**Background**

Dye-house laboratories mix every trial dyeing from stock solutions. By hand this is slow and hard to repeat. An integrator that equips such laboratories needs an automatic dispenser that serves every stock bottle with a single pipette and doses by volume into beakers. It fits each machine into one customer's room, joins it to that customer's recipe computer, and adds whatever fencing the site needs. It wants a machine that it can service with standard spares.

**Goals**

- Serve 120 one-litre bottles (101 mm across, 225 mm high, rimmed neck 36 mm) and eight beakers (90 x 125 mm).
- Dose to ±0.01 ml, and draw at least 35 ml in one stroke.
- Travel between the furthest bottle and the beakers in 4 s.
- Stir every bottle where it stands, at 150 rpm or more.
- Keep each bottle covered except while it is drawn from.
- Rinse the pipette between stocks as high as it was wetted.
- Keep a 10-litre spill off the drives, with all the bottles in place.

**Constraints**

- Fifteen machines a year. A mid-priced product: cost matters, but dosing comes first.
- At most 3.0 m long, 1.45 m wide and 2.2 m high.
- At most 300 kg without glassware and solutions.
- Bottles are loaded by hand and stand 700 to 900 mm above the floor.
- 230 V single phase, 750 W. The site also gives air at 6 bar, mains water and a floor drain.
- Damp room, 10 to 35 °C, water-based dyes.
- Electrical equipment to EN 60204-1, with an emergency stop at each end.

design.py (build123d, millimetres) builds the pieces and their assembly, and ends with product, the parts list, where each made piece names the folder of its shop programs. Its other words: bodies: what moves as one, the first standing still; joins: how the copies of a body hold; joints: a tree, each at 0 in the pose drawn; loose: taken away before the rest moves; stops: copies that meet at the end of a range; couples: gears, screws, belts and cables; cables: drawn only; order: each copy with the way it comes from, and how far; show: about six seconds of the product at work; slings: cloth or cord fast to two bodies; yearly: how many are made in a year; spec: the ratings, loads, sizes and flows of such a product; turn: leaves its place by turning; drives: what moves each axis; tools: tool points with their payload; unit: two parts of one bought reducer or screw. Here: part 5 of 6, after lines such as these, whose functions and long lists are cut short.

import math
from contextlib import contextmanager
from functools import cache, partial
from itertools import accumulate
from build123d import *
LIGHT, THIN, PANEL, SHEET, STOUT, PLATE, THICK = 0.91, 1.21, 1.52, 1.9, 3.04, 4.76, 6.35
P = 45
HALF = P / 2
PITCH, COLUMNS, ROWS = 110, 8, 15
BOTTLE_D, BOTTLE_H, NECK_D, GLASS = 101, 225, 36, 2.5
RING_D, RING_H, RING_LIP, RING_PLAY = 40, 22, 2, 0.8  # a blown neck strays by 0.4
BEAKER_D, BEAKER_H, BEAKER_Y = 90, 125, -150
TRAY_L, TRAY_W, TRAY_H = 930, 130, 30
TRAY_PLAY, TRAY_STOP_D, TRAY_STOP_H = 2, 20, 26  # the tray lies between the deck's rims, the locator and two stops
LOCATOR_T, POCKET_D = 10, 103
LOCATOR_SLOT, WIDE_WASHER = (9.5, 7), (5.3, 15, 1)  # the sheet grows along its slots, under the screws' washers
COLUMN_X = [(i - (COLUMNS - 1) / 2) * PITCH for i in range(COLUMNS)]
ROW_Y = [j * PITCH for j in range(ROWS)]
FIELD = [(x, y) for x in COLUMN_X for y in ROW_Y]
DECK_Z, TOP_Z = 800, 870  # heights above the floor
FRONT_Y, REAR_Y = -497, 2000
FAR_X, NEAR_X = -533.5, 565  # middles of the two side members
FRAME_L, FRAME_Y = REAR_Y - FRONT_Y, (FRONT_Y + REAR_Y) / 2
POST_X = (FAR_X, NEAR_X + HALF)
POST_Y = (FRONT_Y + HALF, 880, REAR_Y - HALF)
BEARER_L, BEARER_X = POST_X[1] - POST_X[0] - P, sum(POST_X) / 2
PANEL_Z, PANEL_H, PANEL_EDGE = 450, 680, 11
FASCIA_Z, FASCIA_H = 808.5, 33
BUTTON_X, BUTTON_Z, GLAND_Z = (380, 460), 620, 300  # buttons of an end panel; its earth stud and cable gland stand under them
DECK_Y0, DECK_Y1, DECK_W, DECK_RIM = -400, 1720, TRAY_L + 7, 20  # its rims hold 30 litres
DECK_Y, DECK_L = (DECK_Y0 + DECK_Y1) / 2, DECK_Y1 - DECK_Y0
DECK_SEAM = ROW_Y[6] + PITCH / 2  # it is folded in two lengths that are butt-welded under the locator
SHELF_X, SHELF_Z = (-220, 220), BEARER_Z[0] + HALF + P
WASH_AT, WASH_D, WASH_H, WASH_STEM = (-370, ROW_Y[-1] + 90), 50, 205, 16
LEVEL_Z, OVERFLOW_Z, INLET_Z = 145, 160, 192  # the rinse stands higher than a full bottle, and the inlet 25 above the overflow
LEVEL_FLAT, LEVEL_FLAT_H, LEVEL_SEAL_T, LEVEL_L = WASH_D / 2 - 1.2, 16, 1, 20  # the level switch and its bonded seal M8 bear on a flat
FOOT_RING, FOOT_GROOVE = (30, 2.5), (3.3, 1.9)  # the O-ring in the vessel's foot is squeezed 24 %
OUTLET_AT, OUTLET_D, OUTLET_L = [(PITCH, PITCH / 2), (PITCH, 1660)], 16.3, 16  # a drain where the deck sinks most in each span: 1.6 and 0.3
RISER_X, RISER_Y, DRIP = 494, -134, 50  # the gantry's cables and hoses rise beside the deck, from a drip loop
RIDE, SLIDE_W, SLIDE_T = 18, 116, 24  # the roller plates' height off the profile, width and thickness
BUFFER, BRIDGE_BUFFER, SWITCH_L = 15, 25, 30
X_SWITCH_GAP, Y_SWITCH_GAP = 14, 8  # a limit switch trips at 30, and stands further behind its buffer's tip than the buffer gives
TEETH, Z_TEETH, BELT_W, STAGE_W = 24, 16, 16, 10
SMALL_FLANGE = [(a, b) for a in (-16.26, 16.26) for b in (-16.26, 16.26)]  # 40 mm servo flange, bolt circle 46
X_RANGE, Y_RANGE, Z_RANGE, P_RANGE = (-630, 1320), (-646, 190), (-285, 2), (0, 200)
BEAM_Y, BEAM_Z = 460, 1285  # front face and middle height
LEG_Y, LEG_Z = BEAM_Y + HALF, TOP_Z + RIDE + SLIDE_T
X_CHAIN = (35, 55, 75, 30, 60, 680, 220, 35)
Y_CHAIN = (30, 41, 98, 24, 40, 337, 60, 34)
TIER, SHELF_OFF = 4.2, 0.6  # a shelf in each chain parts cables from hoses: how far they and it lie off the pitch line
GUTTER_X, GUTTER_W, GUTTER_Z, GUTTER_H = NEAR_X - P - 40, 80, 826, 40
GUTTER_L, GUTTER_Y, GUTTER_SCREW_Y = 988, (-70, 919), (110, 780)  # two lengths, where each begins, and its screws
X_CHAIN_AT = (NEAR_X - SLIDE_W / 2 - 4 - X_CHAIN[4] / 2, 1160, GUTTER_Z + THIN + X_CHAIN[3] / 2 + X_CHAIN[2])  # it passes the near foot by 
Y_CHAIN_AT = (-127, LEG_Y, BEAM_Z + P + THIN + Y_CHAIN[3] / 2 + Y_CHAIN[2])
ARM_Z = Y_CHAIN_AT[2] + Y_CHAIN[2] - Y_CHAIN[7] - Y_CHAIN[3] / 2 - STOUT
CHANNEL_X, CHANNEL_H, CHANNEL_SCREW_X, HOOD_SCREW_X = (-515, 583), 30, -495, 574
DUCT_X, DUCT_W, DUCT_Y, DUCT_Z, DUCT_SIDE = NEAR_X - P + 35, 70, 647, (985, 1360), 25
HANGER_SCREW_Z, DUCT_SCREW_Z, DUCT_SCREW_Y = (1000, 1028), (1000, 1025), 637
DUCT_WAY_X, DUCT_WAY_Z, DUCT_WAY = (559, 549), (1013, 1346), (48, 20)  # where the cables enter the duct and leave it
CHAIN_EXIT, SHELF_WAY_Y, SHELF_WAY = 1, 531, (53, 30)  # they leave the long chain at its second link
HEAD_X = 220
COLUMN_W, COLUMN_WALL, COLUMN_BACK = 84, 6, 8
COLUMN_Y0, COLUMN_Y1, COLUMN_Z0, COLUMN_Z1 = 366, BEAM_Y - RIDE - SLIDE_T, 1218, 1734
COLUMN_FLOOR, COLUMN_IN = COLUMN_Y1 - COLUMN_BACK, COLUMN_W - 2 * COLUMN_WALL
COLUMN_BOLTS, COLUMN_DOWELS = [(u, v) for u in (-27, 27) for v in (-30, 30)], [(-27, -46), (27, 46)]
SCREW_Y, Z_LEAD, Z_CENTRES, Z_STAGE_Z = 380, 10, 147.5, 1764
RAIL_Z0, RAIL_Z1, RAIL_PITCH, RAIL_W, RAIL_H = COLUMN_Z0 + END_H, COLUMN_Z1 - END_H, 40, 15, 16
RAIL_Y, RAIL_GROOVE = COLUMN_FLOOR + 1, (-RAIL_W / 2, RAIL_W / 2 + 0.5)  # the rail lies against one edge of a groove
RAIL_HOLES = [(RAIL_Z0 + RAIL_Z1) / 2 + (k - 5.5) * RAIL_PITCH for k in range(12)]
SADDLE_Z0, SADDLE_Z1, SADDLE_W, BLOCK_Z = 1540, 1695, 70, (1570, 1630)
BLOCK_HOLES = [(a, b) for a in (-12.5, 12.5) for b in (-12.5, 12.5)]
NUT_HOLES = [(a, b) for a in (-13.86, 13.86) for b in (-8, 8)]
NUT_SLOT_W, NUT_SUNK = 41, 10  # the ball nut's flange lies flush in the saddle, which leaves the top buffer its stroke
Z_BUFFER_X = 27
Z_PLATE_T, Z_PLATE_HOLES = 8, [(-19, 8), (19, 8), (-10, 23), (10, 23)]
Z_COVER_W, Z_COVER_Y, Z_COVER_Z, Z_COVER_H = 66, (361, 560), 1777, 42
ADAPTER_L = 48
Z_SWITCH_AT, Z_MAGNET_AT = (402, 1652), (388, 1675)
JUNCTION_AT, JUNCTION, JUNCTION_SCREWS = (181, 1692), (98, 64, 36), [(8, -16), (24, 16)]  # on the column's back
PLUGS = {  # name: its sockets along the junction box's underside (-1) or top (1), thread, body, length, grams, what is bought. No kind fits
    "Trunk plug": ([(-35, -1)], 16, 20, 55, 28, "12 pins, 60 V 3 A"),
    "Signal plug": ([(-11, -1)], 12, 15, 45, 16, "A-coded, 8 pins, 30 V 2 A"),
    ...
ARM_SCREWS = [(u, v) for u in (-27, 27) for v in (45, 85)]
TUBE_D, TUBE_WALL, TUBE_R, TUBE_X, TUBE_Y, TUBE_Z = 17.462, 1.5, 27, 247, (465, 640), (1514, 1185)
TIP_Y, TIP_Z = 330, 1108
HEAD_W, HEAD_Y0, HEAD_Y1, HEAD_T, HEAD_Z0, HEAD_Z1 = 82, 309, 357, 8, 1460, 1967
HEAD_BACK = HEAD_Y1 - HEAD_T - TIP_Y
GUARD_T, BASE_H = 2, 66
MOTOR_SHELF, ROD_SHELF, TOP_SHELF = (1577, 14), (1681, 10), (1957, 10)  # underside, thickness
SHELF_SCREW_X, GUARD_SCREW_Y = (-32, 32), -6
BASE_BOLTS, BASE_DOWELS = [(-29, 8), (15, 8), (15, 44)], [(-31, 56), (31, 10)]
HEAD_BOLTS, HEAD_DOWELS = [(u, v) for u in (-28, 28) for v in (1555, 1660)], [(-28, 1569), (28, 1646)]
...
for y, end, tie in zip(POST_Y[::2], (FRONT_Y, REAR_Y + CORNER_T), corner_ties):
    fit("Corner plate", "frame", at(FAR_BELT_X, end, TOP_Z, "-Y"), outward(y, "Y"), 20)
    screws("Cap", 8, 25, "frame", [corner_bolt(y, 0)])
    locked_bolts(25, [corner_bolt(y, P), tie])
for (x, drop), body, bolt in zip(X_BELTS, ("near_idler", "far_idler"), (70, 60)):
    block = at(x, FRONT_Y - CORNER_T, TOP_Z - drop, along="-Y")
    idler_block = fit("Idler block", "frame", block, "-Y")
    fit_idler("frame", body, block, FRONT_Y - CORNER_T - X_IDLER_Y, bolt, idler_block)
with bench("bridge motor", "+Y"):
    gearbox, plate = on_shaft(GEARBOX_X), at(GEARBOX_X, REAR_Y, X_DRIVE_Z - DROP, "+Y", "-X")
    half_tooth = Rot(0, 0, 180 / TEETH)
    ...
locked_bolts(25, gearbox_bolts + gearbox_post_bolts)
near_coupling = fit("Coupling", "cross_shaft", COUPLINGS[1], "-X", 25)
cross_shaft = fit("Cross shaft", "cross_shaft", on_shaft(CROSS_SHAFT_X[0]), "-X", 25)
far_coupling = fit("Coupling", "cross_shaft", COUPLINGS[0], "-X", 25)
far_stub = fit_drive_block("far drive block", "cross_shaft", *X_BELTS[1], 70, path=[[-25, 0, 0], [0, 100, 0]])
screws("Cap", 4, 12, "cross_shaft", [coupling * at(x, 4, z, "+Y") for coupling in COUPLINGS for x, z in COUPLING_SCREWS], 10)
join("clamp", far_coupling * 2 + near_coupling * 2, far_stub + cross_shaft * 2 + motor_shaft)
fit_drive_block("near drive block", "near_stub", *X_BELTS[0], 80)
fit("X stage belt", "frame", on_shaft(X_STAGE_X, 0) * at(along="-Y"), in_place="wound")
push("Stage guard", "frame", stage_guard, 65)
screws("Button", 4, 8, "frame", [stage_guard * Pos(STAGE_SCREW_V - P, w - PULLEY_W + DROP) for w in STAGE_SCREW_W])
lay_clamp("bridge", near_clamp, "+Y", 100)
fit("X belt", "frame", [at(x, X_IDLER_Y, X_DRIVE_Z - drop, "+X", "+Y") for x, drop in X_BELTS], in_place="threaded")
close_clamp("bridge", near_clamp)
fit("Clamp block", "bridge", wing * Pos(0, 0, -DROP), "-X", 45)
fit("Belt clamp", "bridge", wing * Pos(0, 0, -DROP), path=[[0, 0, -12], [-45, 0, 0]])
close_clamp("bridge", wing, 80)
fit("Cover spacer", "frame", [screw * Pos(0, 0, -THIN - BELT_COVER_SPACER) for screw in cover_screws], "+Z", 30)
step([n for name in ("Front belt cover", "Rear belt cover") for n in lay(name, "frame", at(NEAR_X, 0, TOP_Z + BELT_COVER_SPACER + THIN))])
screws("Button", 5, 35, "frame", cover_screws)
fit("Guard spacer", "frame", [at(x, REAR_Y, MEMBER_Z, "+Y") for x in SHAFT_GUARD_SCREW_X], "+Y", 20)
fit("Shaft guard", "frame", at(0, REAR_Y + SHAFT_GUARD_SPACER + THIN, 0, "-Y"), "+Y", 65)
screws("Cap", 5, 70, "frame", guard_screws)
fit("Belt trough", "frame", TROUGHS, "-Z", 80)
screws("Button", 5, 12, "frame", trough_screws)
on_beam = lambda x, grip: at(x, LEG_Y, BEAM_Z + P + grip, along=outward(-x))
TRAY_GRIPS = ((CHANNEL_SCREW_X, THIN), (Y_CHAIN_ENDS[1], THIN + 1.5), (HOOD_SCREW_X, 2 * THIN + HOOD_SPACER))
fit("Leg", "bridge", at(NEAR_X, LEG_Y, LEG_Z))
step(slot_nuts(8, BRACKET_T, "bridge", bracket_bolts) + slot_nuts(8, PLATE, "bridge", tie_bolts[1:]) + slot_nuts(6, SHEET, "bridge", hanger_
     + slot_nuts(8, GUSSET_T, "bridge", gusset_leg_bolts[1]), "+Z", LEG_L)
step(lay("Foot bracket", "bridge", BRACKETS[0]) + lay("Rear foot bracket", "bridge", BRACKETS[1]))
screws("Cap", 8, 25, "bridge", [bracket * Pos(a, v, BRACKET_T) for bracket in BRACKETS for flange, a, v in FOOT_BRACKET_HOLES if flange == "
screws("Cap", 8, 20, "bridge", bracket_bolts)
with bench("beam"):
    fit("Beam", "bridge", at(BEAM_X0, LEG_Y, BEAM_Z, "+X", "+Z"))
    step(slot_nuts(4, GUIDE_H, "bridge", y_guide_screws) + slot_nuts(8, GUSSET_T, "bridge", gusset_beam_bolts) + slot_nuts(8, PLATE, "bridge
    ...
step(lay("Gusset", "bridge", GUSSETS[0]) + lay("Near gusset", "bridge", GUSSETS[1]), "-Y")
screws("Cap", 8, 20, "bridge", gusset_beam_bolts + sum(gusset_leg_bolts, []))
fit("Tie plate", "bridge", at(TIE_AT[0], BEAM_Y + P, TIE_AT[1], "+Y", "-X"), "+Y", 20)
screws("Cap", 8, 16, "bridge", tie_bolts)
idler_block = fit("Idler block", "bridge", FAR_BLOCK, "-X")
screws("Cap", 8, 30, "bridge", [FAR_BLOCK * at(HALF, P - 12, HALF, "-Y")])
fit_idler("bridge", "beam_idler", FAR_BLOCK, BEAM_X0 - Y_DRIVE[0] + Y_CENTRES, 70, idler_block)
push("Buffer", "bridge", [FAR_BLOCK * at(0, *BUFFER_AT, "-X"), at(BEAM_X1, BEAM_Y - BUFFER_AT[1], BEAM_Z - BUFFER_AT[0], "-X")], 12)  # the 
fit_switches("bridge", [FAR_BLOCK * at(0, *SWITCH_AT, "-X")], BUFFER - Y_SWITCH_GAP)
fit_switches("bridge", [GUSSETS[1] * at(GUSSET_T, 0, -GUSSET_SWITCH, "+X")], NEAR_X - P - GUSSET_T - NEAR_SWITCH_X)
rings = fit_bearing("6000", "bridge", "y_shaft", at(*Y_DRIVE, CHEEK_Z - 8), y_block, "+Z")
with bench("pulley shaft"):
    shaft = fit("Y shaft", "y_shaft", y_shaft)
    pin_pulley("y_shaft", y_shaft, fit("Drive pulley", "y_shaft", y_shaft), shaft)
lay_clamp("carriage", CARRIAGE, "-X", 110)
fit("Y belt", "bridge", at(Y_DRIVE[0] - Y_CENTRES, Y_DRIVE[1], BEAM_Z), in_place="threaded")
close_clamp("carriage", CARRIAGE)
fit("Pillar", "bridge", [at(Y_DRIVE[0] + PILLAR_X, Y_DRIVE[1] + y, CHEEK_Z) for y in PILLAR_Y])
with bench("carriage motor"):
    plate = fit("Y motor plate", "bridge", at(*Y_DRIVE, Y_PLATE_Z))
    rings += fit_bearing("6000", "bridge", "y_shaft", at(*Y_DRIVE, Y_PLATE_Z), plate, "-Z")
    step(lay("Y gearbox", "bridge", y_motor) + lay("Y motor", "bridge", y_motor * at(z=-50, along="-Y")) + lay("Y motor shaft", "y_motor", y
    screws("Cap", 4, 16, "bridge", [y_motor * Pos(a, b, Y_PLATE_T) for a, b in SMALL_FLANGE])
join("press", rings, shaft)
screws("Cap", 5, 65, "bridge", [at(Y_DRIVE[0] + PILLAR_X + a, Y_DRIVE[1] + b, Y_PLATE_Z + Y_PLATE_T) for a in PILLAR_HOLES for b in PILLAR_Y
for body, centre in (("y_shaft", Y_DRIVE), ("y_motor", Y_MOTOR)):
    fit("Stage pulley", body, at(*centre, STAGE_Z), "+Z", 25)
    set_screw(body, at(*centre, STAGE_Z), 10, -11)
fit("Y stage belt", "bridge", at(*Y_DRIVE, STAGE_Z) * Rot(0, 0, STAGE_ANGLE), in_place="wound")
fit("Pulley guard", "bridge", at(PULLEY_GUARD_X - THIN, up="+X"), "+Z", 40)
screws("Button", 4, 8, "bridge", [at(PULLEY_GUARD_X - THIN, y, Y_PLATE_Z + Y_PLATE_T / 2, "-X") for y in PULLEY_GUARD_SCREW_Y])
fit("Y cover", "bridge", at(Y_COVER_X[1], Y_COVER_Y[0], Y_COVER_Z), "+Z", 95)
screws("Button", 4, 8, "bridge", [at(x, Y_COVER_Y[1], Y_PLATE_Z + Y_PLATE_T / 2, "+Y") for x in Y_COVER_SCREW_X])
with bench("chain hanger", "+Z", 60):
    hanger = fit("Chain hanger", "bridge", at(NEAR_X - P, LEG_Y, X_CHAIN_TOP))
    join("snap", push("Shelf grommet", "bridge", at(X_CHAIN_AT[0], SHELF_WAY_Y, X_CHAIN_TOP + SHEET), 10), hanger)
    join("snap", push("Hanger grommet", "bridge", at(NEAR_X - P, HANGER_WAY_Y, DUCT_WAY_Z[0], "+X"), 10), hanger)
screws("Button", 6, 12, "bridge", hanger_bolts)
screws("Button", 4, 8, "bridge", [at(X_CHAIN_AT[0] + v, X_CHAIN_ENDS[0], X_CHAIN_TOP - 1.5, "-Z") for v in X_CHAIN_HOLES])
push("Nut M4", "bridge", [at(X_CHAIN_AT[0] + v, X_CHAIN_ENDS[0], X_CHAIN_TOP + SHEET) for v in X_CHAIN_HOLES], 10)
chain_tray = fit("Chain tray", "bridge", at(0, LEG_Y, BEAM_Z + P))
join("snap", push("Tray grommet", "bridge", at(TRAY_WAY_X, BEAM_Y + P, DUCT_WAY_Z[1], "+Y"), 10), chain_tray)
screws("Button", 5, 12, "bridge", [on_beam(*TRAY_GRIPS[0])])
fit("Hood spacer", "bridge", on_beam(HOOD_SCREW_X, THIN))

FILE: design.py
with bench("duct", "+Y", 200):
    duct = fit("Duct", "bridge", at(DUCT_X, DUCT_Y - DUCT_SIDE, 0, "+Y", "-X"))
    join("weld", fit("Hood", "bridge", at(DUCT_X, DUCT_Y, DUCT_Z[1] + 2)), duct)
    join("snap", push("Duct grommet", "bridge", [at(x, DUCT_Y - DUCT_SIDE + THIN, z, "+Y") for x, z in zip(DUCT_WAY_X, DUCT_WAY_Z)], 10), duct)
screws("Button", 5, 40, "bridge", [on_beam(*TRAY_GRIPS[2])])
duct_screws = [at(NEAR_X - P - SHEET, DUCT_SCREW_Y, z, "-X") for z in DUCT_SCREW_Z]
screws("Button", 4, 8, "bridge", duct_screws)
push("Nut M4", "bridge", [screw * at(z=-SHEET - THIN, up="-Z") for screw in duct_screws], 10)

# Column
on_screw = lambda z, up="+Z", along=None: at(HEAD_X, SCREW_Y, z, up, along)
on_rail = lambda z: at(HEAD_X, RAIL_Y, z, "-Y", "+Z")
adapter = at(HEAD_X, SCREW_Y + Z_CENTRES, COLUMN_Z1 - ADAPTER_L)
z_phase = Rot(0, 0, 180 / Z_TEETH)  # the belt has an odd number of teeth
with bench("column", "-Y", 300):
    fit("Column", "carriage", at(HEAD_X, COLUMN_Y1, COLUMN_Z0))
    fit("Z rail", "carriage", on_rail(RAIL_Z0), "-Y")
    screws("Cap", 3, 12, "carriage", [on_rail(z) * Pos(0, 0, 5.5) for z in RAIL_HOLES])
    fit("Z block", "head", [on_rail(z) for z in BLOCK_Z], "+Z", 200)
    with bench("saddle", "-Y", 60):
        saddle = fit("Saddle", "head", on_screw(SADDLE_Z0))
        join("glue", push("Magnet", "head", at(HEAD_X + SADDLE_W / 2 - 5, *Z_MAGNET_AT, "+X"), 8), saddle)
        dowels("head", [at(HEAD_X + u, HEAD_Y1, z, "-Y") for u, z in HEAD_DOWELS], saddle)
    screws("Cap", 3, 16, "head", [on_rail(z) * Pos(a, b, RAIL_H + 12.5) for z in BLOCK_Z for a, b in BLOCK_HOLES])
    z_screw = lay("Z screw", "z_screw", on_screw(COLUMN_Z1 - 14) * z_phase)
    step(z_screw + lay("Z nut", "head", on_screw(SADDLE_Z1 - NUT_SUNK)), "+Z", 510)
    screws("Cap", 4, 20, "head", [on_screw(SADDLE_Z1 - NUT_SUNK + 10) * Pos(a, b) for a, b in NUT_HOLES])
    with bench("column top", "+Z", 65):
        top = fit("Column top", "carriage", on_screw(RAIL_Z1))
        rings = [n for z in (14, 7) for n in fit_bearing("708", "carriage", "z_screw", on_screw(COLUMN_Z1 - z), top, "+Z")]
        push("Buffer", "carriage", on_screw(RAIL_Z1) * at(Z_BUFFER_X, 8, 0, "-Z"), 12)
    with bench("column foot", "-Z", 30):
        foot = fit("Column foot", "carriage", on_screw(RAIL_Z0, "-Z", "-X"))
        rings += fit_bearing("608", "carriage", "z_screw", on_screw(RAIL_Z0 - 7), foot, "+Z")
    join("press", rings, z_screw)
    screws("Cap", 5, 12, "carriage", [at(HEAD_X + side * COLUMN_W / 2, y, z, outward(side)) for side, y, z in END_SCREWS])
    fit("Z motor plate", "carriage", on_screw(COLUMN_Z1), "+Z", 40)
    screws("Cap", 5, 16, "carriage", [on_screw(COLUMN_Z1 + Z_PLATE_T) * Pos(a, b) for a, b in Z_PLATE_HOLES])
    fit("Screw spacer", "z_screw", on_screw(COLUMN_Z1), "+Z", 40)
    fit("Z lock nut", "z_screw", on_screw(COLUMN_Z1 + 5), "+Z", 35)
    with bench("head motor", "-Z", 45):
        housing = fit("Z adapter", "carriage", adapter)
        ring = fit_bearing("608", "carriage", "z_motor", adapter * Pos(0, 0, ADAPTER_L - 7), housing, "+Z")
        join("press", ring, fit("Z stub", "z_motor", adapter, "-Z", 90))
        step(lay("Z motor", "carriage", adapter * at(along="-Y")) + lay("Z encoder", "carriage", adapter * Pos(0, 0, -99)) + lay("Z motor shaft", "z_motor", adapter), "-Z", 30)
        screws("Cap", 4, 12, "carriage", [adapter * at(a, b, -5, "-Z") for a, b in SMALL_FLANGE], 100)
        set_screw("z_motor", adapter, 8, 16, 4)
    screws("Cap", 4, 16, "carriage", [adapter * Pos(a, b, ADAPTER_L + Z_PLATE_T) for a, b in SMALL_FLANGE])
    for body, hub in (("z_screw", on_screw(Z_STAGE_Z) * z_phase), ("z_motor", at(HEAD_X, SCREW_Y + Z_CENTRES, Z_STAGE_Z))):
        fit("Z pulley", body, hub, "+Z", 25)
        set_screw(body, hub, 6, -11)
    fit("Z belt", "carriage", hub * at(along="-Y"), in_place="wound")
    fit("Z cover", "carriage", on_screw(Z_COVER_Z))
    screws("Cap", 3, 6, "carriage", [at(HEAD_X + 20, y, COLUMN_Z1 + Z_PLATE_T / 2, up) for y, up in zip(Z_COVER_Y, ("-Y", "+Y"))])
    z_switch = at(HEAD_X + COLUMN_W / 2, *Z_SWITCH_AT, "+X")
    push("Z switch", "carriage", z_switch, 10)
    screws("Cap", 4, 10, "carriage", [z_switch * Pos(0, 25, 4)])
    junction = at(JUNCTION_AT[0], COLUMN_Y1, JUNCTION_AT[1])
    fit("Junction box", "carriage", junction, "-X", 100)
    screws("Cap", 4, 12, "carriage", [junction * at(u, 6, v, "+Y") for u, v in JUNCTION_SCREWS], 30)
    fit("Chain arm", "carriage", at(HEAD_X, COLUMN_Y1, ARM_Z), "-X", 100)
    screws("Button", 5, 10, "carriage", [at(HEAD_X + u, COLUMN_Y1 + STOUT, ARM_Z + v, "+Y") for u, v in ARM_SCREWS])
screws("Cap", 6, 25, "carriage", [at(HEAD_X + u, COLUMN_FLOOR, BEAM_Z + v, "-Y") for u, v in COLUMN_BOLTS])
for name in PLUGS:
    push(name, "carriage", [junction * place for place in junction_sockets(name)], 8)
push("Buffer", "carriage", at(HEAD_X - Z_BUFFER_X, SCREW_Y + 8, RAIL_Z0), 12)
with bench("hose tube", "+X", 60):
    holder = fit("Tube holder", "carriage", at(TUBE_X, COLUMN_Y1 + STOUT, TUBE_Z[0], "+Y", "-X"))
    join("glue", fit("Hose tube", "carriage", at(TUBE_X, TUBE_Y[0], TUBE_Z[0]), "+Y", 40), holder)
screws("Cap", 6, 20, "carriage", [at(TUBE_X, COLUMN_FLOOR, TUBE_Z[0], "-Y")], 50)
step(lay_chain("Y chain", Y_CHAIN, at(*Y_CHAIN_AT, "+Y", "-X"), "bridge", "carriage", 180), path=[[0, 0, CHANNEL_H + 2], [-300, 0, 0]])
screws("Button", 5, 12, "bridge", [on_beam(*TRAY_GRIPS[1])])
screws("Button", 5, 10, "carriage", [at(Y_CHAIN_ENDS[0], LEG_Y, ARM_Z + STOUT + 1.5)])
push("Nut M5", "carriage", at(Y_CHAIN_ENDS[0], LEG_Y, ARM_Z, "-Z"), 12)

# Lid lifter
on_lifter = lambda y, z, x=0, up="+Z", along=None: at(LIFTER_X + x, y, z, up, along)
on_axis = lambda z, x=0, up="+Z": at(HEAD_X + x, TIP_Y, z, up)
fit("Lid post", "carriage", on_lifter(HANGER_Y, LID_POST_Z[0]), "-Z", 30)
screws("Cap", 5, 40, "carriage", [at(x, COLUMN_Y1 + SLIDE_T / 2, LID_POST_Z[0] + 20, "-Z") for x in LID_POST_SCREW_X])
with bench("lid lifter", "-Y", 300):
    fit("Lid hanger", "carriage", on_lifter(HANGER_Y, HANGER_Z))
    ejector = at(*EJECTOR_AT, HANGER_Z)
    fit("Ejector", "carriage", ejector, "-Z")
    screws("Cap", 3, 35, "carriage", [ejector * at(x, 10, -28, "-Z") for x in EJECTOR_HOLES])
    push("Ejector port", "carriage", ejector * EJECTOR_PORT, 20)
    push("Silencer", "carriage", ejector * EJECTOR_EXHAUST, 20)
    push("Vacuum switch", "carriage", ejector * EJECTOR_GAUGE, 20)
    fit("Side plate", "carriage", at(LIFTER_X + LIFTER_W / 2, up="+X"), "+X")
    with bench("lid slide", "-X", 100):
        block = fit("Slide block", "carriage", on_lifter(SLIDE_Y, LIFTER_Z))
        join("press", push("Bush", "carriage", [on_lifter(y, LIFTER_Z, x, up) for x in LIFTER_ROD_X for y, up in ((SLIDE_Y + 12, "-Y"), (SLIDE_Y + SLIDE_L - 12, "+Y"))], 14), block)
        cylinder = on_lifter(SLIDE_Y + SLIDE_L, LIFTER_Z, 0, "-Y", "+Z")
        step(lay("Air cylinder", "carriage", cylinder) + lay("Air rod", "lid_slide", cylinder), "+Y", 170)
        push("Flow control", "carriage", [cylinder * port for port in AIR_PORTS], 6)
        with bench("push plate", "-Y", 120):
            plate = fit("Push plate", "lid_slide", on_lifter(PUSH_Y, LIFTER_Z))
            join("press", fit("Lifter rod", "lid_slide", [on_lifter(PUSH_Y, LIFTER_Z, x, "+Y") for x in LIFTER_ROD_X], "+Y", 12), plate)
        screws("Cap", 4, 12, "lid_slide", [on_lifter(PUSH_Y + 4.5, LIFTER_Z, 0, "-Y")])
        fit("Cup arm", "lid_slide", on_axis(CUP_ARM_Z), "-Z", 20)
        screws("Cap", 3, 8, "lid_slide", [on_lifter(PUSH_Y + PUSH_T / 2, CUP_ARM_Z, x, "-Z") for x in ARM_HOLES])
        step(lay("Vacuum lifter", "lid_slide", on_axis(CUP_ARM_Z)) + lay("Cup rod", "lid_cup", on_axis(CUP_Z)) + lay("Suction cup", "lid_cup", on_axis(CUP_Z)), "-Z", 20)
        screws("Button", 3, 8, "lid_slide", [on_axis(CUP_ARM_Z + STOUT) * Pos(a, b) for a, b in CUP_HOLES])
    screws("Flush", 4, 12, "carriage", [on_lifter(y, z, LIFTER_W / 2 + PLATE, "+X") for y, z in SIDE_HOLES])
screws("Cap", 6, 20, "carriage", [on_lifter(HANGER_Y, HANGER_SCREW, x, "-Y") for x in HANGER_SLOT_X])

# Dosing head
on_plate = lambda u, z, off=0: at(HEAD_X + u, HEAD_Y1 - HEAD_T - off, z, "-Y")
shelf_screws = lambda z, t: screws("Flush", 4, 16, "head", [at(HEAD_X + u, HEAD_Y1, z + t / 2, "+Y") for u in SHELF_SCREW_X])
with bench("head", "-Y", 100):
    fit("Head plate", "head", on_axis(HEAD_Z0))
    with bench("head base", "-Y", 20):
        base = fit("Head base", "head", on_axis(HEAD_Z0))
        join("press", fit("Rod bush", "head", on_axis(HEAD_Z0 + BASE_H), "+Z", 14), base)
        dowels("head", [on_plate(u, HEAD_Z0 + z) * at(up="-Z") for u, z in BASE_DOWELS], base)
    screws("Cap", 5, 40, "head", [at(HEAD_X + u, HEAD_Y0 + 6, HEAD_Z0 + z, "-Y") for u, z in BASE_BOLTS])
    with bench("plunger drive", "+Z", 230):
        fit("Motor shelf", "head", on_axis(MOTOR_SHELF[0]))
        p_motor = on_axis(sum(MOTOR_SHELF))
        step(lay("P motor", "head", p_motor) + lay("P stator", "head", p_motor) + lay("P rotor", "p_rotor", p_motor) + lay("P screw", "plunger", on_axis(PLUNGER_Z[1])), "+Z", 250)
        screws("Cap", 3, 12, "head", [on_axis(MOTOR_SHELF[0] + 6) * at(a, b, 0, "-Z") for a, b in P_MOTOR_HOLES])
    shelf_screws(*MOTOR_SHELF)
    with bench("rods", "+Z", 290):
        rod_shelf = fit("Rod shelf", "head", on_axis(ROD_SHELF[0]))
        join("press", fit("Head rod", "head", [on_axis(ROD_SHELF[0], x) for x in ROD_X], "+Z", 12), rod_shelf)
        join("press", push("Lead bush", "head", on_axis(ROD_SHELF[0]) * Pos(*LEAD_WAYS[0]), 12), rod_shelf)
    shelf_screws(*ROD_SHELF)
    with bench("crosshead", "+Z", 280):
        crosshead = fit("Crosshead", "plunger", on_axis(CROSSHEAD_Z))
        join("press", push("Bush", "plunger", [on_axis(CROSSHEAD_Z + z, x, up) for x in ROD_X for z, up in ((CROSSHEAD_H - 12, "+Z"), (12, "-Z"))], 14), crosshead)
    fit("P lock nut", "plunger", on_axis(CROSSHEAD_Z + CROSSHEAD_H - 8), "+Z", 12)
    collar = on_axis(CROSSHEAD_Z + CROSSHEAD_H + P_RANGE[1], ROD_X[1])
    fit("Stop collar", "head", collar, "+Z", 50)
    set_screw("head", collar, ROD_D + 1, 4, 4)
    push("Head rib", "head", on_plate(STRIP_X, STRIP_Z[0]), 8)
    screws("Flush", 3, 12, "head", [on_plate(STRIP_X, z, RIB_T) for z in STRIP_SCREW_Z])
    fit("P switch", "head", on_plate(*P_SWITCH_AT), "-X", 25)
    screws("Cap", 4, 10, "head", [on_plate(*P_SWITCH_AT) * Pos(0, 25, 4)])
    fit("Lead clip", "head", [on_plate(CLIP_X, z) * at(along="-X") for z in CLIP_Z], "-X", 30)
    screws("Button", 4, 6, "head", [on_plate(CLIP_X, z, 1) for z in CLIP_Z])
    fit("Temperature sensor", "head", on_plate(*SENSOR_AT) * at(along="-Y"), "-X", 30)
    screws("Button", 4, 6, "head", [on_plate(*SENSOR_AT, 0.8)])
    top_shelf = fit("Top shelf", "head", on_axis(TOP_SHELF[0]), "+Z", 15)
    join("press", push("Lead bush", "head", on_axis(TOP_SHELF[0]) * Pos(*LEAD_WAYS[1]), 12), top_shelf)
    shelf_screws(*TOP_SHELF)
    with bench("plunger", "-Z", 15):
        piston = fit("Piston", "plunger", on_axis(PISTON_Z))
        fit("O ring", "plunger", on_axis(PISTON_Z + GROOVE_Z), "-Z", 10)
        join("snap", fit("Piston seal", "plunger", on_axis(PISTON_Z), "-Z", 15), piston)
        fit("Plunger rod", "plunger", on_axis(PLUNGER_Z[0]), "+Z", 12)
    with bench("pipette", "-Z", HEAD_Z0 + SPIGOT_L + 5 - PISTON_Z):
        barrel = fit("Barrel", "head", on_axis(BARREL_Z0) * Rot(0, 0, 60))
        join("glue", fit("Pipette tip", "head", on_axis(TIP_Z), "-Z", 10) + fit("Pipette cap", "head", on_axis(HEAD_Z0), "+Z", SOCKET_L + 2), barrel)
        push("Thumb screw", "head", on_axis(HEAD_Z0 + VENT_Z, -COLLAR_D / 2, "-X"), 8)
    screws("Set", 6, 10, "head", [on_axis(HEAD_Z0 + 20, -BARREL_D / 2 - 10, "-X")])
screws("Cap", 5, 20, "head", [on_plate(u, z) for u, z in HEAD_BOLTS])
fit("Guard", "head", at(HEAD_X, HEAD_Y0, 0, "+Y", "-X"), "-Y", 45)
screws("Button", 3, 8, "head", [at(HEAD_X + s * HEAD_W / 2, TIP_Y + GUARD_SCREW_Y, z + t / 2, outward(s)) for s in (-1, 1) for z, t in (MOTOR_SHELF, TOP_SHELF)])

# Deck and wash station. No lead passes through the deck, and its eight screws are bedded in sealant.
# With them out, and its hoses and earth lead off, it slides from under the gutter, lifts out to the rear and bares the stirrer belts.
on_vessel = lambda z, up, out=WASH_D / 2: at(*WASH_AT, DECK_Z + z, up) * Pos(0, 0, out)
DECK_EARTH = at(*DECK_EARTH_AT, DECK_Z - PANEL, "-Z", "-Y")

with bench("deck", path=[[0, 0, 1], [GUTTER_X - GUTTER_W / 2 - DECK_W / 2 - 2, 0, 0], [0, 0, 110], [0, DECK_L + 400, 0]]):
    deck = fit("Deck", "frame", at(z=DECK_Z - PANEL))
    front_deck = fit("Front deck", "frame", at(z=DECK_Z - PANEL))
    join("weld", front_deck, deck)
    join("weld", fit("Deck outlet", "frame", [at(x, y, DECK_Z) for x, y in OUTLET_AT], "-Z", 20), front_deck + deck)
    welded_earth(DECK_EARTH, deck)
    push("Overflow fitting", "frame", [at(x, y, DECK_Z - OUTLET_L, "-Z") for x, y in OUTLET_AT], 10)
    fit("Vessel O ring", "frame", at(*WASH_AT, DECK_Z + FOOT_GROOVE[1] / 2), "+Z", 10)
    fit("Wash vessel", "frame", at(*WASH_AT, DECK_Z), "+Z", 35)
    fit("Vessel nut", "frame", at(*WASH_AT, DECK_Z - PANEL, "-Z"), "-Z", 35)
    push("Drain fitting", "frame", at(*WASH_AT, DECK_Z - WASH_STEM, "-Z"), 10)
    push("Water fitting", "frame", on_vessel(INLET_Z, "+X"), 10)
    push("Overflow fitting", "frame", on_vessel(OVERFLOW_Z, "+Y"), 10)
    step([n for name in ("Seal ring", "Seal lip") for n in lay(name, "frame", on_vessel(LEVEL_Z, "+X", LEVEL_FLAT))], "+X", 10)
    push("Level switch", "frame", on_vessel(LEVEL_Z, "+X", LEVEL_FLAT + LEVEL_SEAL_T), 12)
    fit("Locator", "frame", at(z=DECK_Z), "+Z", DECK_RIM)
push("Wide washer M5", "frame", [at(x, y, DECK_Z + LOCATOR_T) for x, y in LOCATOR_SCREWS], 5)
screws("Button", 5, 25, "frame", [at(x, y, DECK_Z + LOCATOR_T + WIDE_WASHER[2]) for x, y in LOCATOR_SCREWS])
fit("Tray stop", "frame", [at(x, y, DECK_Z) for x, y in TRAY_STOPS], "+Z", DECK_RIM)
screws("Cap", 5, 40, "frame", [at(x, y, DECK_Z + TRAY_STOP_H - 6) for x, y in TRAY_STOPS])

# Side panels: control box and valves are reached behind them
SIDE_EARTHS = [at(x + math.copysign(HALF, x), *SIDE_EARTH_AT, outward(-x), "+Z") for x in POST_X]
for x, stud, side in zip(POST_X, SIDE_EARTHS, ("far", "near")):
    with bench(f"{side} panel", outward(x), 30):
        welded_earth(stud, push("Side panel", "frame", at(x + math.copysign(HALF, x), FRAME_Y, PANEL_Z, outward(x)), 30))
push("Fascia", "frame", at(POST_X[1] + HALF, FRAME_Y, FASCIA_Z, "+X"), 30)
screws("Button", 5, 12, "frame", [screw for x in POST_X for y in POST_Y for screw in side_screws(x, y)])

SHOWN = (COLUMN_X[1], ROW_Y[0])
with bench("beaker tray", "+Z", 100):
    tray = fit("Beaker tray", "frame", at(0, BEAKER_Y, DECK_Z))
    join("weld", fit("Beaker rack", "frame", at(0, BEAKER_Y, DECK_Z + THIN + TRAY_H - 4)), tray)
join("rests", tray, front_deck)
join("rests", fit("Beaker", "frame", [at(x, BEAKER_Y, DECK_Z + THIN) * Rot(0, 0, -105) for x in COLUMN_X], "+Z", 30), tray)
bottles, under_bridge, in_the_open = lay("Bottle", "frame", [at(x, y, DECK_Z) for x, y in FIELD]), [], []
for bottle, (x, y), mark in zip(bottles, FIELD, "".join(RECIPES)):
    contents = [n for name in ("Stir bar", *DYES.get(mark, ())[:1]) for n in lay(name, "frame", at(x, y, DECK_Z + 1.6 * GLASS))]
    join("rests", contents, [bottle])
    (under_bridge if TIP_Y <= y < DUCT_Y + BOTTLE_D else in_the_open).extend([bottle, *contents])
step(under_bridge, path=[[0, 0, LOCATOR_T + 2], [0, 5 * PITCH, 0], [0, 0, BOTTLE_H]])
step(in_the_open, "+Z", BOTTLE_H + 20)
join("rests", bottles, [(deck if y > DECK_SEAM else front_deck)[0] for _, y in FIELD])
neck_rings = fit("Neck ring", "frame", [at(x, y, DECK_Z + BOTTLE_H) for x, y in FIELD], "+Z", RING_H)
join("snap", neck_rings, bottles)
LID_Z = DECK_Z + BOTTLE_H + RING_LIP
lids = step([n for x, y in FIELD for n in lay("Lid", "lid" if (x, y) == SHOWN else "frame", at(x, y, LID_Z))], "+Z", 10)
JOINS += [[lid, ring, "rests"] for lid, ring in zip(lids, neck_rings) if lid not in BODIES["lid"]]


def copies(name):
    shape = SHAPES[name]()
    return [place * shape for place in PLACES[name]]


if __name__ == "__main__":
    assembly = Compound(children=[
        *copies("Post"),  # Post
        *copies("Slot nut M5"),  # Slot nut M5
        *copies("Slot nut M8"),  # Slot nut M8
        *copies("Nut M8"),  # Nut M8
        *copies("Levelling foot"),  # Levelling foot
        *copies("Bearer"),  # Bearer
        *copies("Earth washer M8"),  # Earth washer M8
        *copies("Cap screw M8x50"),  # Cap screw M8x50
        *copies("Centre post"),  # Centre post
        *copies("Cap screw M8x45"),  # Cap screw M8x45
        *copies("Stringer"),  # Stringer
        *copies("Slot nut M6"),  # Slot nut M6
        *copies("Slot nut M4"),  # Slot nut M4
        *copies("Earth washer M4"),  # Earth washer M4
        *copies("Earth lug"),  # Earth lug
        *copies("Control box"),  # Control box
        *copies("Box grommet"),  # Box grommet
        *copies("Plate spacer"),  # Plate spacer
        *copies("Mounting plate"),  # Mounting plate
        *copies("Drive supply"),  # Drive supply
        *copies("Control supply"),  # Control supply
        *copies("Motion controller"),  # Motion controller
        *copies("Line filter"),  # Line filter
        *copies("Brake chopper"),  # Brake chopper
        *copies("X servo drive"),  # X servo drive
        *copies("Y servo drive"),  # Y servo drive
        *copies("Z servo drive"),  # Z servo drive
        *copies("Stepper drive"),  # Stepper drive
        *copies("Earth block"),  # Earth block
        *copies("Button screw M4x8"),  # Button screw M4x8
        *copies("DIN rail"),  # DIN rail
        *copies("Button screw M4x6"),  # Button screw M4x6
        *copies("Safety relay"),  # Safety relay
        *copies("Contactor"),  # Contactor
        *copies("Breaker"),  # Breaker
        *copies("Rail clamp"),  # Rail clamp
        *copies("Board spacer"),  # Board spacer
        *copies("Switch board"),  # Switch board
        *copies("Button screw M3x16"),  # Button screw M3x16
        *copies("Cap screw M6x30"),  # Cap screw M6x30
        *copies("Box lid"),  # Box lid
        *copies("Nut M4"),  # Nut M4
        *copies("Tapping screw"),  # Tapping screw
        *copies("Valve plate"),  # Valve plate
        *copies("Cap screw M6x16"),  # Cap screw M6x16
        *copies("Water valve"),  # Water valve
        *copies("Drain valve"),  # Drain valve
        *copies("Air regulator"),  # Air regulator
        *copies("Dump valve"),  # Dump valve
        *copies("Slide valve"),  # Slide valve
        *copies("Lift valve"),  # Lift valve
        *copies("Vacuum valve"),  # Vacuum valve
        *copies("Stirrer plate"),  # Stirrer plate
        *copies("Stirrer motor"),  # Stirrer motor
        *copies("Stirrer shaft"),  # Stirrer shaft
        *copies("Flush screw M3x10"),  # Flush screw M3x10
        *copies("Stirrer pulley"),  # Stirrer pulley
        *copies("Set screw M4x10"),  # Set screw M4x10
        *copies("Rotor bearing"),  # Rotor bearing
        *copies("Spindle"),  # Spindle
        *copies("Rotor"),  # Rotor
        *copies("Magnet"),  # Magnet
        *copies("Stirrer belt"),  # Stirrer belt
        *copies("Deck bar"),  # Deck bar
        *copies("Front panel"),  # Front panel
        *copies("Stop button"),  # Stop button
        *copies("Stop button block"),  # Stop button block
        *copies("Reset button"),  # Reset button
        *copies("Reset button block"),  # Reset button block
        *copies("Gland"),  # Gland
        *copies("Gland nut"),  # Gland nut
        *copies("Rear panel"),  # Rear panel
        *copies("Main switch"),  # Main switch
        *copies("Main switch block"),  # Main switch block
        *copies("Water inlet"),  # Water inlet
        *copies("Inlet nut"),  # Inlet nut
        *copies("Button screw M5x12"),  # Button screw M5x12
        *copies("Far member"),  # Far member
        *copies("Near member"),  # Near member
        *copies("Cross member"),  # Cross member
        *copies("Corner bracket"),  # Corner bracket
        *copies("Cap screw M8x16"),  # Cap screw M8x16
        *copies("Track"),  # Track
        *copies("Flush screw M5x16"),  # Flush screw M5x16
        *copies("X guide"),  # X guide
        *copies("X way"),  # X way
        *copies("Flush screw M4x25"),  # Flush screw M4x25
        *copies("Gutter"),  # Gutter
        *copies("X chain"),  # X chain
        *copies("X chain bracket"),  # X chain bracket
        *copies("X chain pins"),  # X chain pins
        *copies("Near foot"),  # Near foot
        *copies("Track roller"),  # Track roller
        *copies("Eccentric roller"),  # Eccentric roller
        *copies("Set screw M5x6"),  # Set screw M5x6
        *copies("Roller skirt"),  # Roller skirt
        *copies("Button screw M3x6"),  # Button screw M3x6
        *copies("Far foot"),  # Far foot
        *copies("Far wheel"),  # Far wheel
        *copies("Wheel pin"),  # Wheel pin
        *copies("Leg"),  # Leg
        *copies("Keeper"),  # Keeper
        *copies("Counter roller"),  # Counter roller
        *copies("Nut M6"),  # Nut M6
        *copies("Washer M5"),  # Washer M5
        *copies("Cap screw M5x20"),  # Cap screw M5x20
        *copies("Stop block"),  # Stop block
        *copies("Cap screw M6x45"),  # Cap screw M6x45
        *copies("Bridge buffer"),  # Bridge buffer
        *copies("Proximity switch"),  # Proximity switch
        *copies("Switch nut"),  # Switch nut
        *copies("Corner plate"),  # Corner plate
        *copies("Cap screw M8x25"),  # Cap screw M8x25
        *copies("Lock washer"),  # Lock washer
        *copies("Idler block"),  # Idler block
        *copies("Idler axle"),  # Idler axle
        *copies("Idler hub"),  # Idler hub
        *copies("Idler wheel"),  # Idler wheel
        *copies("Idler cover"),  # Idler cover
        *copies("Cap screw M8x70"),  # Cap screw M8x70
        *copies("Cap screw M5x30"),  # Cap screw M5x30
        *copies("Hole plug"),  # Hole plug
        *copies("Cap screw M8x60"),  # Cap screw M8x60
        *copies("X motor shaft"),  # X motor shaft
        *copies("X gearbox"),  # X gearbox
        *copies("X motor"),  # X motor
        *copies("Drive pulley"),  # Drive pulley
        *copies("Spring pin"),  # Spring pin
        *copies("Gearbox plate"),  # Gearbox plate
        *copies("Flush screw M5x20"),  # Flush screw M5x20
        *copies("Coupling"),  # Coupling
        *copies("Cross shaft"),  # Cross shaft
        *copies("Drive block"),  # Drive block
        *copies("Bearing 6001 outer"),  # Bearing 6001 outer
        *copies("Bearing 6001 inner"),  # Bearing 6001 inner
        *copies("Belt stub"),  # Belt stub
        *copies("Cap screw M8x80"),  # Cap screw M8x80
        *copies("X stage belt"),  # X stage belt
        *copies("Stage guard"),  # Stage guard
        *copies("Belt clamp"),  # Belt clamp
        *copies("X belt"),  # X belt
        *copies("Cap screw M4x25"),  # Cap screw M4x25
        *copies("Clamp block"),  # Clamp block
        *copies("Cap screw M4x80"),  # Cap screw M4x80
        *copies("Cover spacer"),  # Cover spacer
        *copies("Front belt cover"),  # Front belt cover
        *copies("Rear belt cover"),  # Rear belt cover
        *copies("Button screw M5x35"),  # Button screw M5x35
        *copies("Guard spacer"),  # Guard spacer
        *copies("Shaft guard"),  # Shaft guard
        *copies("Cap screw M5x70"),  # Cap screw M5x70
        *copies("Belt trough"),  # Belt trough
        *copies("Foot bracket"),  # Foot bracket
        *copies("Rear foot bracket"),  # Rear foot bracket
        *copies("Cap screw M8x20"),  # Cap screw M8x20
        *copies("Beam"),  # Beam
        *copies("Y guide"),  # Y guide
        *copies("Y way"),  # Y way
        *copies("Channel stop"),  # Channel stop
        *copies("Stop pad"),  # Stop pad
        *copies("Flush screw M4x12"),  # Flush screw M4x12
        *copies("Carriage plate"),  # Carriage plate
        *copies("Dowel"),  # Dowel
        *copies("Washer M6"),  # Washer M6
        *copies("Cap screw M6x25"),  # Cap screw M6x25
        *copies("Y drive block"),  # Y drive block
        *copies("Cap screw M8x30"),  # Cap screw M8x30
        *copies("Gusset"),  # Gusset
        *copies("Near gusset"),  # Near gusset
        *copies("Tie plate"),  # Tie plate
        *copies("Buffer"),  # Buffer
        *copies("Bearing 6000 outer"),  # Bearing 6000 outer
        *copies("Bearing 6000 inner"),  # Bearing 6000 inner
        *copies("Y shaft"),  # Y shaft
        *copies("Y belt"),  # Y belt
        *copies("Pillar"),  # Pillar
        *copies("Y motor plate"),  # Y motor plate
        *copies("Y gearbox"),  # Y gearbox
        *copies("Y motor"),  # Y motor
        *copies("Y motor shaft"),  # Y motor shaft
        *copies("Cap screw M4x16"),  # Cap screw M4x16
        *copies("Cap screw M5x65"),  # Cap screw M5x65
        *copies("Stage pulley"),  # Stage pulley
        *copies("Set screw M4x6"),  # Set screw M4x6
        *copies("Y stage belt"),  # Y stage belt
        *copies("Pulley guard"),  # Pulley guard
        *copies("Y cover"),  # Y cover
        *copies("Chain hanger"),  # Chain hanger
        *copies("Shelf grommet"),  # Shelf grommet
        *copies("Hanger grommet"),  # Hanger grommet
        *copies("Button screw M6x12"),  # Button screw M6x12
        *copies("Chain tray"),  # Chain tray
        *copies("Tray grommet"),  # Tray grommet
        *copies("Hood spacer"),  # Hood spacer
        *copies("Duct"),  # Duct
        *copies("Hood"),  # Hood
        *copies("Duct grommet"),  # Duct grommet
        *copies("Button screw M5x40"),  # Button screw M5x40
        *copies("Column"),  # Column
        *copies("Z rail"),  # Z rail
        *copies("Cap screw M3x12"),  # Cap screw M3x12
        *copies("Z block"),  # Z block
        *copies("Saddle"),  # Saddle
        *copies("Cap screw M3x16"),  # Cap screw M3x16
        *copies("Z screw"),  # Z screw
        *copies("Z nut"),  # Z nut
        *copies("Cap screw M4x20"),  # Cap screw M4x20
        *copies("Column top"),  # Column top
        *copies("Bearing 708 outer"),  # Bearing 708 outer
        *copies("Bearing 708 inner"),  # Bearing 708 inner
        *copies("Column foot"),  # Column foot
        *copies("Bearing 608 outer"),  # Bearing 608 outer
        *copies("Bearing 608 inner"),  # Bearing 608 inner
        *copies("Cap screw M5x12"),  # Cap screw M5x12
        *copies("Z motor plate"),  # Z motor plate
        *copies("Cap screw M5x16"),  # Cap screw M5x16
        *copies("Screw spacer"),  # Screw spacer
        *copies("Z lock nut"),  # Z lock nut
        *copies("Z adapter"),  # Z adapter
        *copies("Z stub"),  # Z stub
        *copies("Z motor"),  # Z motor
        *copies("Z encoder"),  # Z encoder
        *copies("Z motor shaft"),  # Z motor shaft
        *copies("Cap screw M4x12"),  # Cap screw M4x12
        *copies("Z pulley"),  # Z pulley
        *copies("Z belt"),  # Z belt
        *copies("Z cover"),  # Z cover
        *copies("Cap screw M3x6"),  # Cap screw M3x6
        *copies("Z switch"),  # Z switch
        *copies("Cap screw M4x10"),  # Cap screw M4x10
        *copies("Junction box"),  # Junction box
        *copies("Chain arm"),  # Chain arm
        *copies("Button screw M5x10"),  # Button screw M5x10
        *copies("Trunk plug"),  # Trunk plug
        *copies("Signal plug"),  # Signal plug
        *copies("Motor plug"),  # Motor plug
        *copies("Encoder plug"),  # Encoder plug
        *copies("Lead plug"),  # Lead plug
        *copies("Tube holder"),  # Tube holder
        *copies("Hose tube"),  # Hose tube
        *copies("Cap screw M6x20"),  # Cap screw M6x20
        *copies("Y chain"),  # Y chain
        *copies("Y chain bracket"),  # Y chain bracket
        *copies("Y chain pins"),  # Y chain pins
        *copies("Nut M5"),  # Nut M5
        *copies("Lid post"),  # Lid post
        *copies("Cap screw M5x40"),  # Cap screw M5x40
        *copies("Lid hanger"),  # Lid hanger
        *copies("Ejector"),  # Ejector
        *copies("Cap screw M3x35"),  # Cap screw M3x35
        *copies("Ejector port"),  # Ejector port
        *copies("Silencer"),  # Silencer
        *copies("Vacuum switch"),  # Vacuum switch
        *copies("Side plate"),  # Side plate
        *copies("Slide block"),  # Slide block
        *copies("Bush"),  # Bush
        *copies("Air cylinder"),  # Air cylinder
        *copies("Air rod"),  # Air rod
        *copies("Flow control"),  # Flow control
        *copies("Push plate"),  # Push plate
        *copies("Lifter rod"),  # Lifter rod
        *copies("Cup arm"),  # Cup arm
        *copies("Cap screw M3x8"),  # Cap screw M3x8
        *copies("Vacuum lifter"),  # Vacuum lifter
        *copies("Cup rod"),  # Cup rod
        *copies("Suction cup"),  # Suction cup
        *copies("Button screw M3x8"),  # Button screw M3x8
        *copies("Head plate"),  # Head plate
        *copies("Head base"),  # Head base
        *copies("Rod bush"),  # Rod bush
        *copies("Motor shelf"),  # Motor shelf
        *copies("P motor"),  # P motor
        *copies("P stator"),  # P stator
        *copies("P rotor"),  # P rotor
        *copies("P screw"),  # P screw
        *copies("Flush screw M4x16"),  # Flush screw M4x16
        *copies("Rod shelf"),  # Rod shelf
        *copies("Head rod"),  # Head rod
        *copies("Lead bush"),  # Lead bush
        *copies("Crosshead"),  # Crosshead
        *copies("P lock nut"),  # P lock nut
        *copies("Stop collar"),  # Stop collar
        *copies("Set screw M4x4"),  # Set screw M4x4
        *copies("Head rib"),  # Head rib
        *copies("Flush screw M3x12"),  # Flush screw M3x12
        *copies("P switch"),  # P switch
        *copies("Lead clip"),  # Lead clip
        *copies("Temperature sensor"),  # Temperature sensor
        *copies("Top shelf"),  # Top shelf
        *copies("Piston"),  # Piston
        *copies("O ring"),  # O ring
        *copies("Piston seal"),  # Piston seal
        *copies("Plunger rod"),  # Plunger rod
        *copies("Barrel"),  # Barrel
        *copies("Pipette tip"),  # Pipette tip
        *copies("Pipette cap"),  # Pipette cap
        *copies("Thumb screw"),  # Thumb screw
        *copies("Set screw M6x10"),  # Set screw M6x10
        *copies("Guard"),  # Guard
        *copies("Deck"),  # Deck
        *copies("Front deck"),  # Front deck
        *copies("Deck outlet"),  # Deck outlet
        *copies("Weld stud"),  # Weld stud
        *copies("Overflow fitting"),  # Overflow fitting
        *copies("Vessel O ring"),  # Vessel O ring
        *copies("Wash vessel"),  # Wash vessel
        *copies("Vessel nut"),  # Vessel nut
        *copies("Drain fitting"),  # Drain fitting
        *copies("Water fitting"),  # Water fitting
        *copies("Seal ring"),  # Seal ring
        *copies("Seal lip"),  # Seal lip
        *copies("Level switch"),  # Level switch
        *copies("Locator"),  # Locator
        *copies("Wide washer M5"),  # Wide washer M5
        *copies("Button screw M5x25"),  # Button screw M5x25
        *copies("Tray stop"),  # Tray stop
        *copies("Side panel"),  # Side panel
        *copies("Fascia"),  # Fascia
        *copies("Beaker tray"),  # Beaker tray
        *copies("Beaker rack"),  # Beaker rack
        *copies("Beaker"),  # Beaker
        *copies("Bottle"),  # Bottle
        *copies("Stir bar"),  # Stir bar
        *copies("Orange dye"),  # Orange dye
        *copies("Red dye"),  # Red dye
        *copies("Yellow dye"),  # Yellow dye
        *copies("Blue dye"),  # Blue dye
        *copies("Violet dye"),  # Violet dye
        *copies("Brown dye"),  # Brown dye
        *copies("Neck ring"),  # Neck ring
        *copies("Lid"),  # Lid
    ])


# ---------------------------------------------------------------- cables and hoses
# Cables are tied to the profiles and at both ends of each chain. They are laid into the chains with the bars unclipped, and every grommet is slit.
# The ties, and the keyed plugs on motors, valves and drives, are left out
def lead(d, finish, *route):
    """A route is a body's name, then the corners that lie on that body, and so on. A corner's fourth number is its radius."""
    corners = []
    for item in route:
        if isinstance(item, str):
            body = item
        else:
            corners.append((body, Vector(item[:3]), item[3] if len(item) > 3 else 4.5 * d))
    runs = [b[1] - a[1] for a, b in zip(corners, corners[1:])]
    turns = [0] + [a.get_angle(b) for a, b in zip(runs, runs[1:])] + [0]
    wants = [r * math.tan(math.radians(turn / 2)) + 0.01 for (_, _, r), turn in zip(corners, turns)]
    stops = [(corners[0][0], corners[0][1], runs[0])]
    for k, (body, point, _) in enumerate(corners[1:-1], 1):
        share = min(1, runs[k - 1].length / (wants[k - 1] + wants[k]), runs[k].length / (wants[k] + wants[k + 1]))
        stops += [(body, point + sense * share * wants[k] * run.normalized(), run) for sense, run in ((-1, runs[k - 1]), (1, runs[k]))]
    stops.append((corners[-1][0], corners[-1][1], runs[-1]))
    stops = [stop for stop, after in zip(stops, stops[1:]) if (after[1] - stop[1]).length > 0.8] + stops[-1:]
    return {"d": d, "finish": finish, "through": [[body, [round(a, 1) for a in point], [round(a, 3) for a in way.normalized()]] for body, point, way in stops]}


DARK, GREY, PALE, EARTH, BLUE = "black rubber", "#8a8c92 plastic", "#c9c6d2 plastic", "#7fb52a plastic", "#2f86dd plastic"
WAY_Z, LOFT_Z, AISLE_X = SHELF_Z + ENTRY_Z, SHELF_Z + BOX_H - 8, 30  # the entry slot, the room under the lid, the aisle between the units
BOARD_TOP = BOX_FLOOR + BOARD_SPACER + BOARD_T


def terminal(name, v=0, k=0):
    place, length, _, height, *_ = MODULES.get(name) or RAILED[name]
    x, y = place if name in MODULES else (DIN_X, place[k])
    return (x + length / 2 - 8, BOX_Y + y + v, BOX_FLOOR + height - 3)


def on_board(x, y):
    return (BOARD_AT[0] + x, BOX_Y + BOARD_AT[1] + y, BOARD_TOP)


def jumper(d, finish, a, b):
    return lead(d, finish, "frame", a, (*a[:2], LOFT_Z), (*b[:2], LOFT_Z), b)


def from_unit(name, v, x, slot_y=None):
    """Out of a unit's terminals, through the entry slot, and on to x."""
    a, y, z = terminal(name, v)
    slot_y = BOX_Y + slot_y if slot_y else y
    climb = [(AISLE_X, y, z - 4.5), (AISLE_X + 100, slot_y, WAY_Z)] if a < 0 else [(a + 30, y, z - 4.5), (a + 70, y, WAY_Z)] if z < WAY_Z else []
    return ["frame", (a + 5, y, z - 4.5), *climb, (x, slot_y, WAY_Z)]


def from_board(k, x):
    a, y, z = on_board(BOARD_EDGE, CHANNEL_Y[k])
    return ["frame", (a, y, z), (a, y, WAY_Z + 5), (x, y, WAY_Z + 5)]


def long_chain(v, hose=False):
    """Up beside the deck, round the long chain in lane v, and up through its hanger. Hoses lie outside the shelves."""
    (x, y, z), (radius, _, _, upper, level, drop) = X_CHAIN_AT, X_CHAIN[2:]
    radius, side, bend = (radius + TIER, 1, 13) if hose else (radius - TIER - 2, -1, 24.5)
    x, riser, rise = x + v, (RISER_X + v, RISER_Y + 6 * side), SHELF_WAY_Y + 7 * side
    return [(*riser, WAY_Z - DRIP), (*riser, z - radius), (riser[0], GUTTER_Y[0] - 25, z - radius), (x, GUTTER_Y[0] + 35, z - radius), (x, y + radius, z - radius, radius),
            "bridge", (x, y + radius, z + radius, radius), (x, y - 8, z + radius, 200), (x, y + level - upper, z + radius - drop, 200), (x, rise, z + radius - drop, bend)]


def to_carriage(lanes, hose=False):
    """Through the long chain, the duct and the short chain, in a lane of each, and up from the last link. Here the cables lie outside the shelves."""
    (x, y, z), (radius, _, _, upper, level, drop) = Y_CHAIN_AT, Y_CHAIN[2:]
    radius, lift, bend, rise = (radius - TIER, (-6, 4), 16, 27) if hose else (radius + TIER, (6, -2), 24.5, 10)
    chain, y = long_chain(lanes[0], hose), y - lanes[2]
    (low, high), (z0, z1) = [a + lanes[1] for a in DUCT_WAY_X], DUCT_WAY_Z
    return [*chain, (*chain[-1][:2], z0 + lift[0], bend), (low, DUCT_Y - 52, z0 + lift[0] / 2 - 0.5, 24.5), (low, DUCT_Y - 7, z0, bend), (high, DUCT_Y - 7, z1 + lift[1], bend), (high, y, z1 + lift[1], bend),
            (Y_CHAIN_ENDS[1] + 30, y, z - radius), (x - radius, y, z - radius, radius), "carriage", (x - radius, y, z + radius, radius), (x + 7, y, z + radius, 100),
            (x + upper - level, y, z + radius - drop, 200), (Y_CHAIN_ENDS[0] + rise, y, z + radius - drop, bend)]


def trunk(d, finish, unit, port, lanes, x, y, z):
    """From a unit in the box to a plug on the carriage, which it enters from below."""
    way = to_carriage(lanes)
    return lead(d, finish, *from_unit(unit, port, RISER_X + lanes[0]), *way, (*way[-1][:2], 1550, 3.1 * d), (x, y, z - 19, 3.1 * d), (x, y, z))


def plug_end(name, k=0):
    return point(junction * junction_sockets(name)[k], PLUGS[name][3])


def valve_port(name, side, u=0):
    x, length, _, height, *_ = VALVES[name]
    return (x + u, VALVE_Y + side * (length / 2 + 2), VALVE_FLOOR + height - 10)


def valve_top(name):
    return (VALVES[name][0], VALVE_Y, VALVE_FLOOR + VALVES[name][3] + 34)


def to_valve(name, x):
    return [(x, VALVE_Y - 60, WAY_Z), (x, VALVE_Y, 440), (*valve_top(name)[:2], 440), valve_top(name)]


def hose_tube(a, b, top, turn_z):
    """Down beside the holder from top, in by its window, and through the tube in lane a, b."""
    x, y, z, a, b = 211 + 5 * b, 447.6 - 2.1 * a, TUBE_Z[0] + 4.1 * b, TUBE_X + 2.1 * a, 4.1 * b
    return [(x, y, top, 12.5), (x, y, z, 13), (a, y, z, 12.5), (a, TUBE_Y[1] + b, z, TUBE_R + b), (a, TUBE_Y[1] + b, turn_z)]


def air_line(valve, u, lanes, tube, *end):
    """From a valve through both chains and the hose tube."""
    (x, y, z), way = valve_port(valve, 1, u), to_carriage(lanes, hose=True)
    return lead(4, "white plastic", "frame", (x, y, z), (x, y + 60 + lanes[0], z), (RISER_X + lanes[0], y + 60 + lanes[0], WAY_Z), *way, (*way[-1][:2], tube[2], 12.5), *hose_tube(*tube), *end)


def plug_lead(k, drop, *end):
    """Down from a plug under the junction box."""
    x, y, z = plug_end("Lead plug", k)
    return lead(3, PALE, "carriage", (x, y, z), (x, y, z - drop), *end)


def head_lead(d, plug, a, b, loop, *end):
    """From a plug on the junction box in a free loop to the top of the head, and down through both clips; a, b is its place in the bundle."""
    (x, y, z), top, clip = plug_end(plug, -1), LEAD_WAYS[1], (CLIP_X - CLIP_REACH, HEAD_BACK - 5.1)
    down = [(*top, HEAD_Z1 + 18), (*top, TOP_SHELF[0] - 8), (*clip, CLIP_Z[1] + 22)]
    return lead(d, PALE, "carriage", (x, y, z), (x, y, z + 22), *loop, *[on_head(p + a, q + b, z) for p, q, z in down], *[on_head(p + a, q + b, z) for p, q, z in end])


def motor_lead_end(z, a):
    """On from the lower clip, past the crosshead and through the rod shelf, to the plunger motor's side."""
    return [(CLIP_X - CLIP_REACH, HEAD_BACK - 5.1, CLIP_Z[0] - 16), (*LEAD_WAYS[0], 1748), (*LEAD_WAYS[0], z), (-17.5 - a, LEAD_WAYS[0][1], z)]


def to_control(k, x, z=BUTTON_Z, depth=46):
    a, y = control_at(k, x, z).position.X, (FRONT_Y + depth, REAR_Y - depth)[k]
    return [(a, y + (120, -120)[k], z), (a, y, z)]


def panel_earth(k, v, x, y):
    """From the earth block to the lug behind an end panel."""
    a, b, z = tuple((control_at(k, BUTTON_X[0], GLAND_Z) * Pos(0, 16, -THIN - 2)).position)
    return lead(3, EARTH, *from_unit("Earth block", v, x), (x, y, WAY_Z), (x, y, 500), (a, b + (150, -150)[k], 500), (a, b, 420), (a, b, z))


def earth_lead(v, x, lug, *way):
    """From the earth block to the crimp of a lug."""
    return lead(3, EARTH, *from_unit("Earth block", v, x), *way, point(lug * Pos(45, 0), 2), point(lug * Pos(16, 0), 2))


def on_head(x, y, z):
    return (HEAD_X + x, TIP_Y + y, z)


def to_rear_panel(valve, side):
    x, y, z = valve_port(valve, side)
    return [(x, y, z), (x, y + 90 * side, z), (x, y + 90 * side, HOSE_Z)]


def to_floor(valve):
    return [(VALVES[valve][0], REAR_Y + y, z) for y, z in ((70, HOSE_Z), (70, 4), (260, 4))]


def to_floor_drain(x, y):
    """Straight down, and out under the rear panel."""
    return [(x, y, 6), (x, REAR_Y + 260, 6)]


def to_main_switch(k):
    """Up into a gland of its enclosure."""
    return [(MAINS_X + SWITCH_GLAND_X[k], REAR_Y - SWITCH_GLAND_IN, BUTTON_Z - z) for z in (140, SWITCH_BOX[1] / 2 + 22)]


def hose_between(a, b, y):
    return lead(6, BLUE, "frame", a, (a[0], y, a[2]), (b[0], y, b[2]), b)


def from_dump_valve(name, u):
    """From its outlet at the rear, over the valves' bodies, to the inlet of another."""
    (x, y, z), (a, b, c), lane = valve_port("Dump valve", 1, u), valve_port(name, -1), VALVES["Dump valve"][0] + 24 + u
    return lead(6, BLUE, "frame", (x, y, z), (x, y + 30, z), (lane, y + 30, z + 45), (lane, b - 40 + 2 * u, z + 45), (a, b - 40 + 2 * u, c), (a, b, c))


def point(place, out=0):
    return tuple((place * Pos(0, 0, out)).position)


CONTROLLER, RELAY, Z_MOTOR_Y = "Motion controller", "Safety relay", SCREW_Y + Z_CENTRES
DRIVES = ("X servo drive", "Y servo drive", "Z servo drive", "Stepper drive")
MAINS_X, DATA_X = BEARER_X - BUTTON_X[1], BEARER_X + BUTTON_X[1]
LID_LUG = point(BOX_LID * Pos(LID_EARTH_AT[0] + 16, LID_EARTH_AT[1]), -LIGHT - 2)
FILTER_EARTH = from_unit("Line filter", -20, 0)[1]
X_SWITCH_TAIL, Y_SWITCH_TAIL = SWITCH_L - BRIDGE_BUFFER + X_SWITCH_GAP, SWITCH_L - BUFFER + Y_SWITCH_GAP
REED_END, GAUGE_END = point(cylinder * Pos(0, 11.5), -87), point(ejector * EJECTOR_GAUGE, 28)
SUPPLY_END, LIFT_END = point(ejector * EJECTOR_SUPPLY), point(on_axis(CUP_ARM_Z) * LIFT_PORT, 6)
SWIVEL_END = [point(ejector * EJECTOR_PORT * SWIVEL, z) for z in (85, 42)]
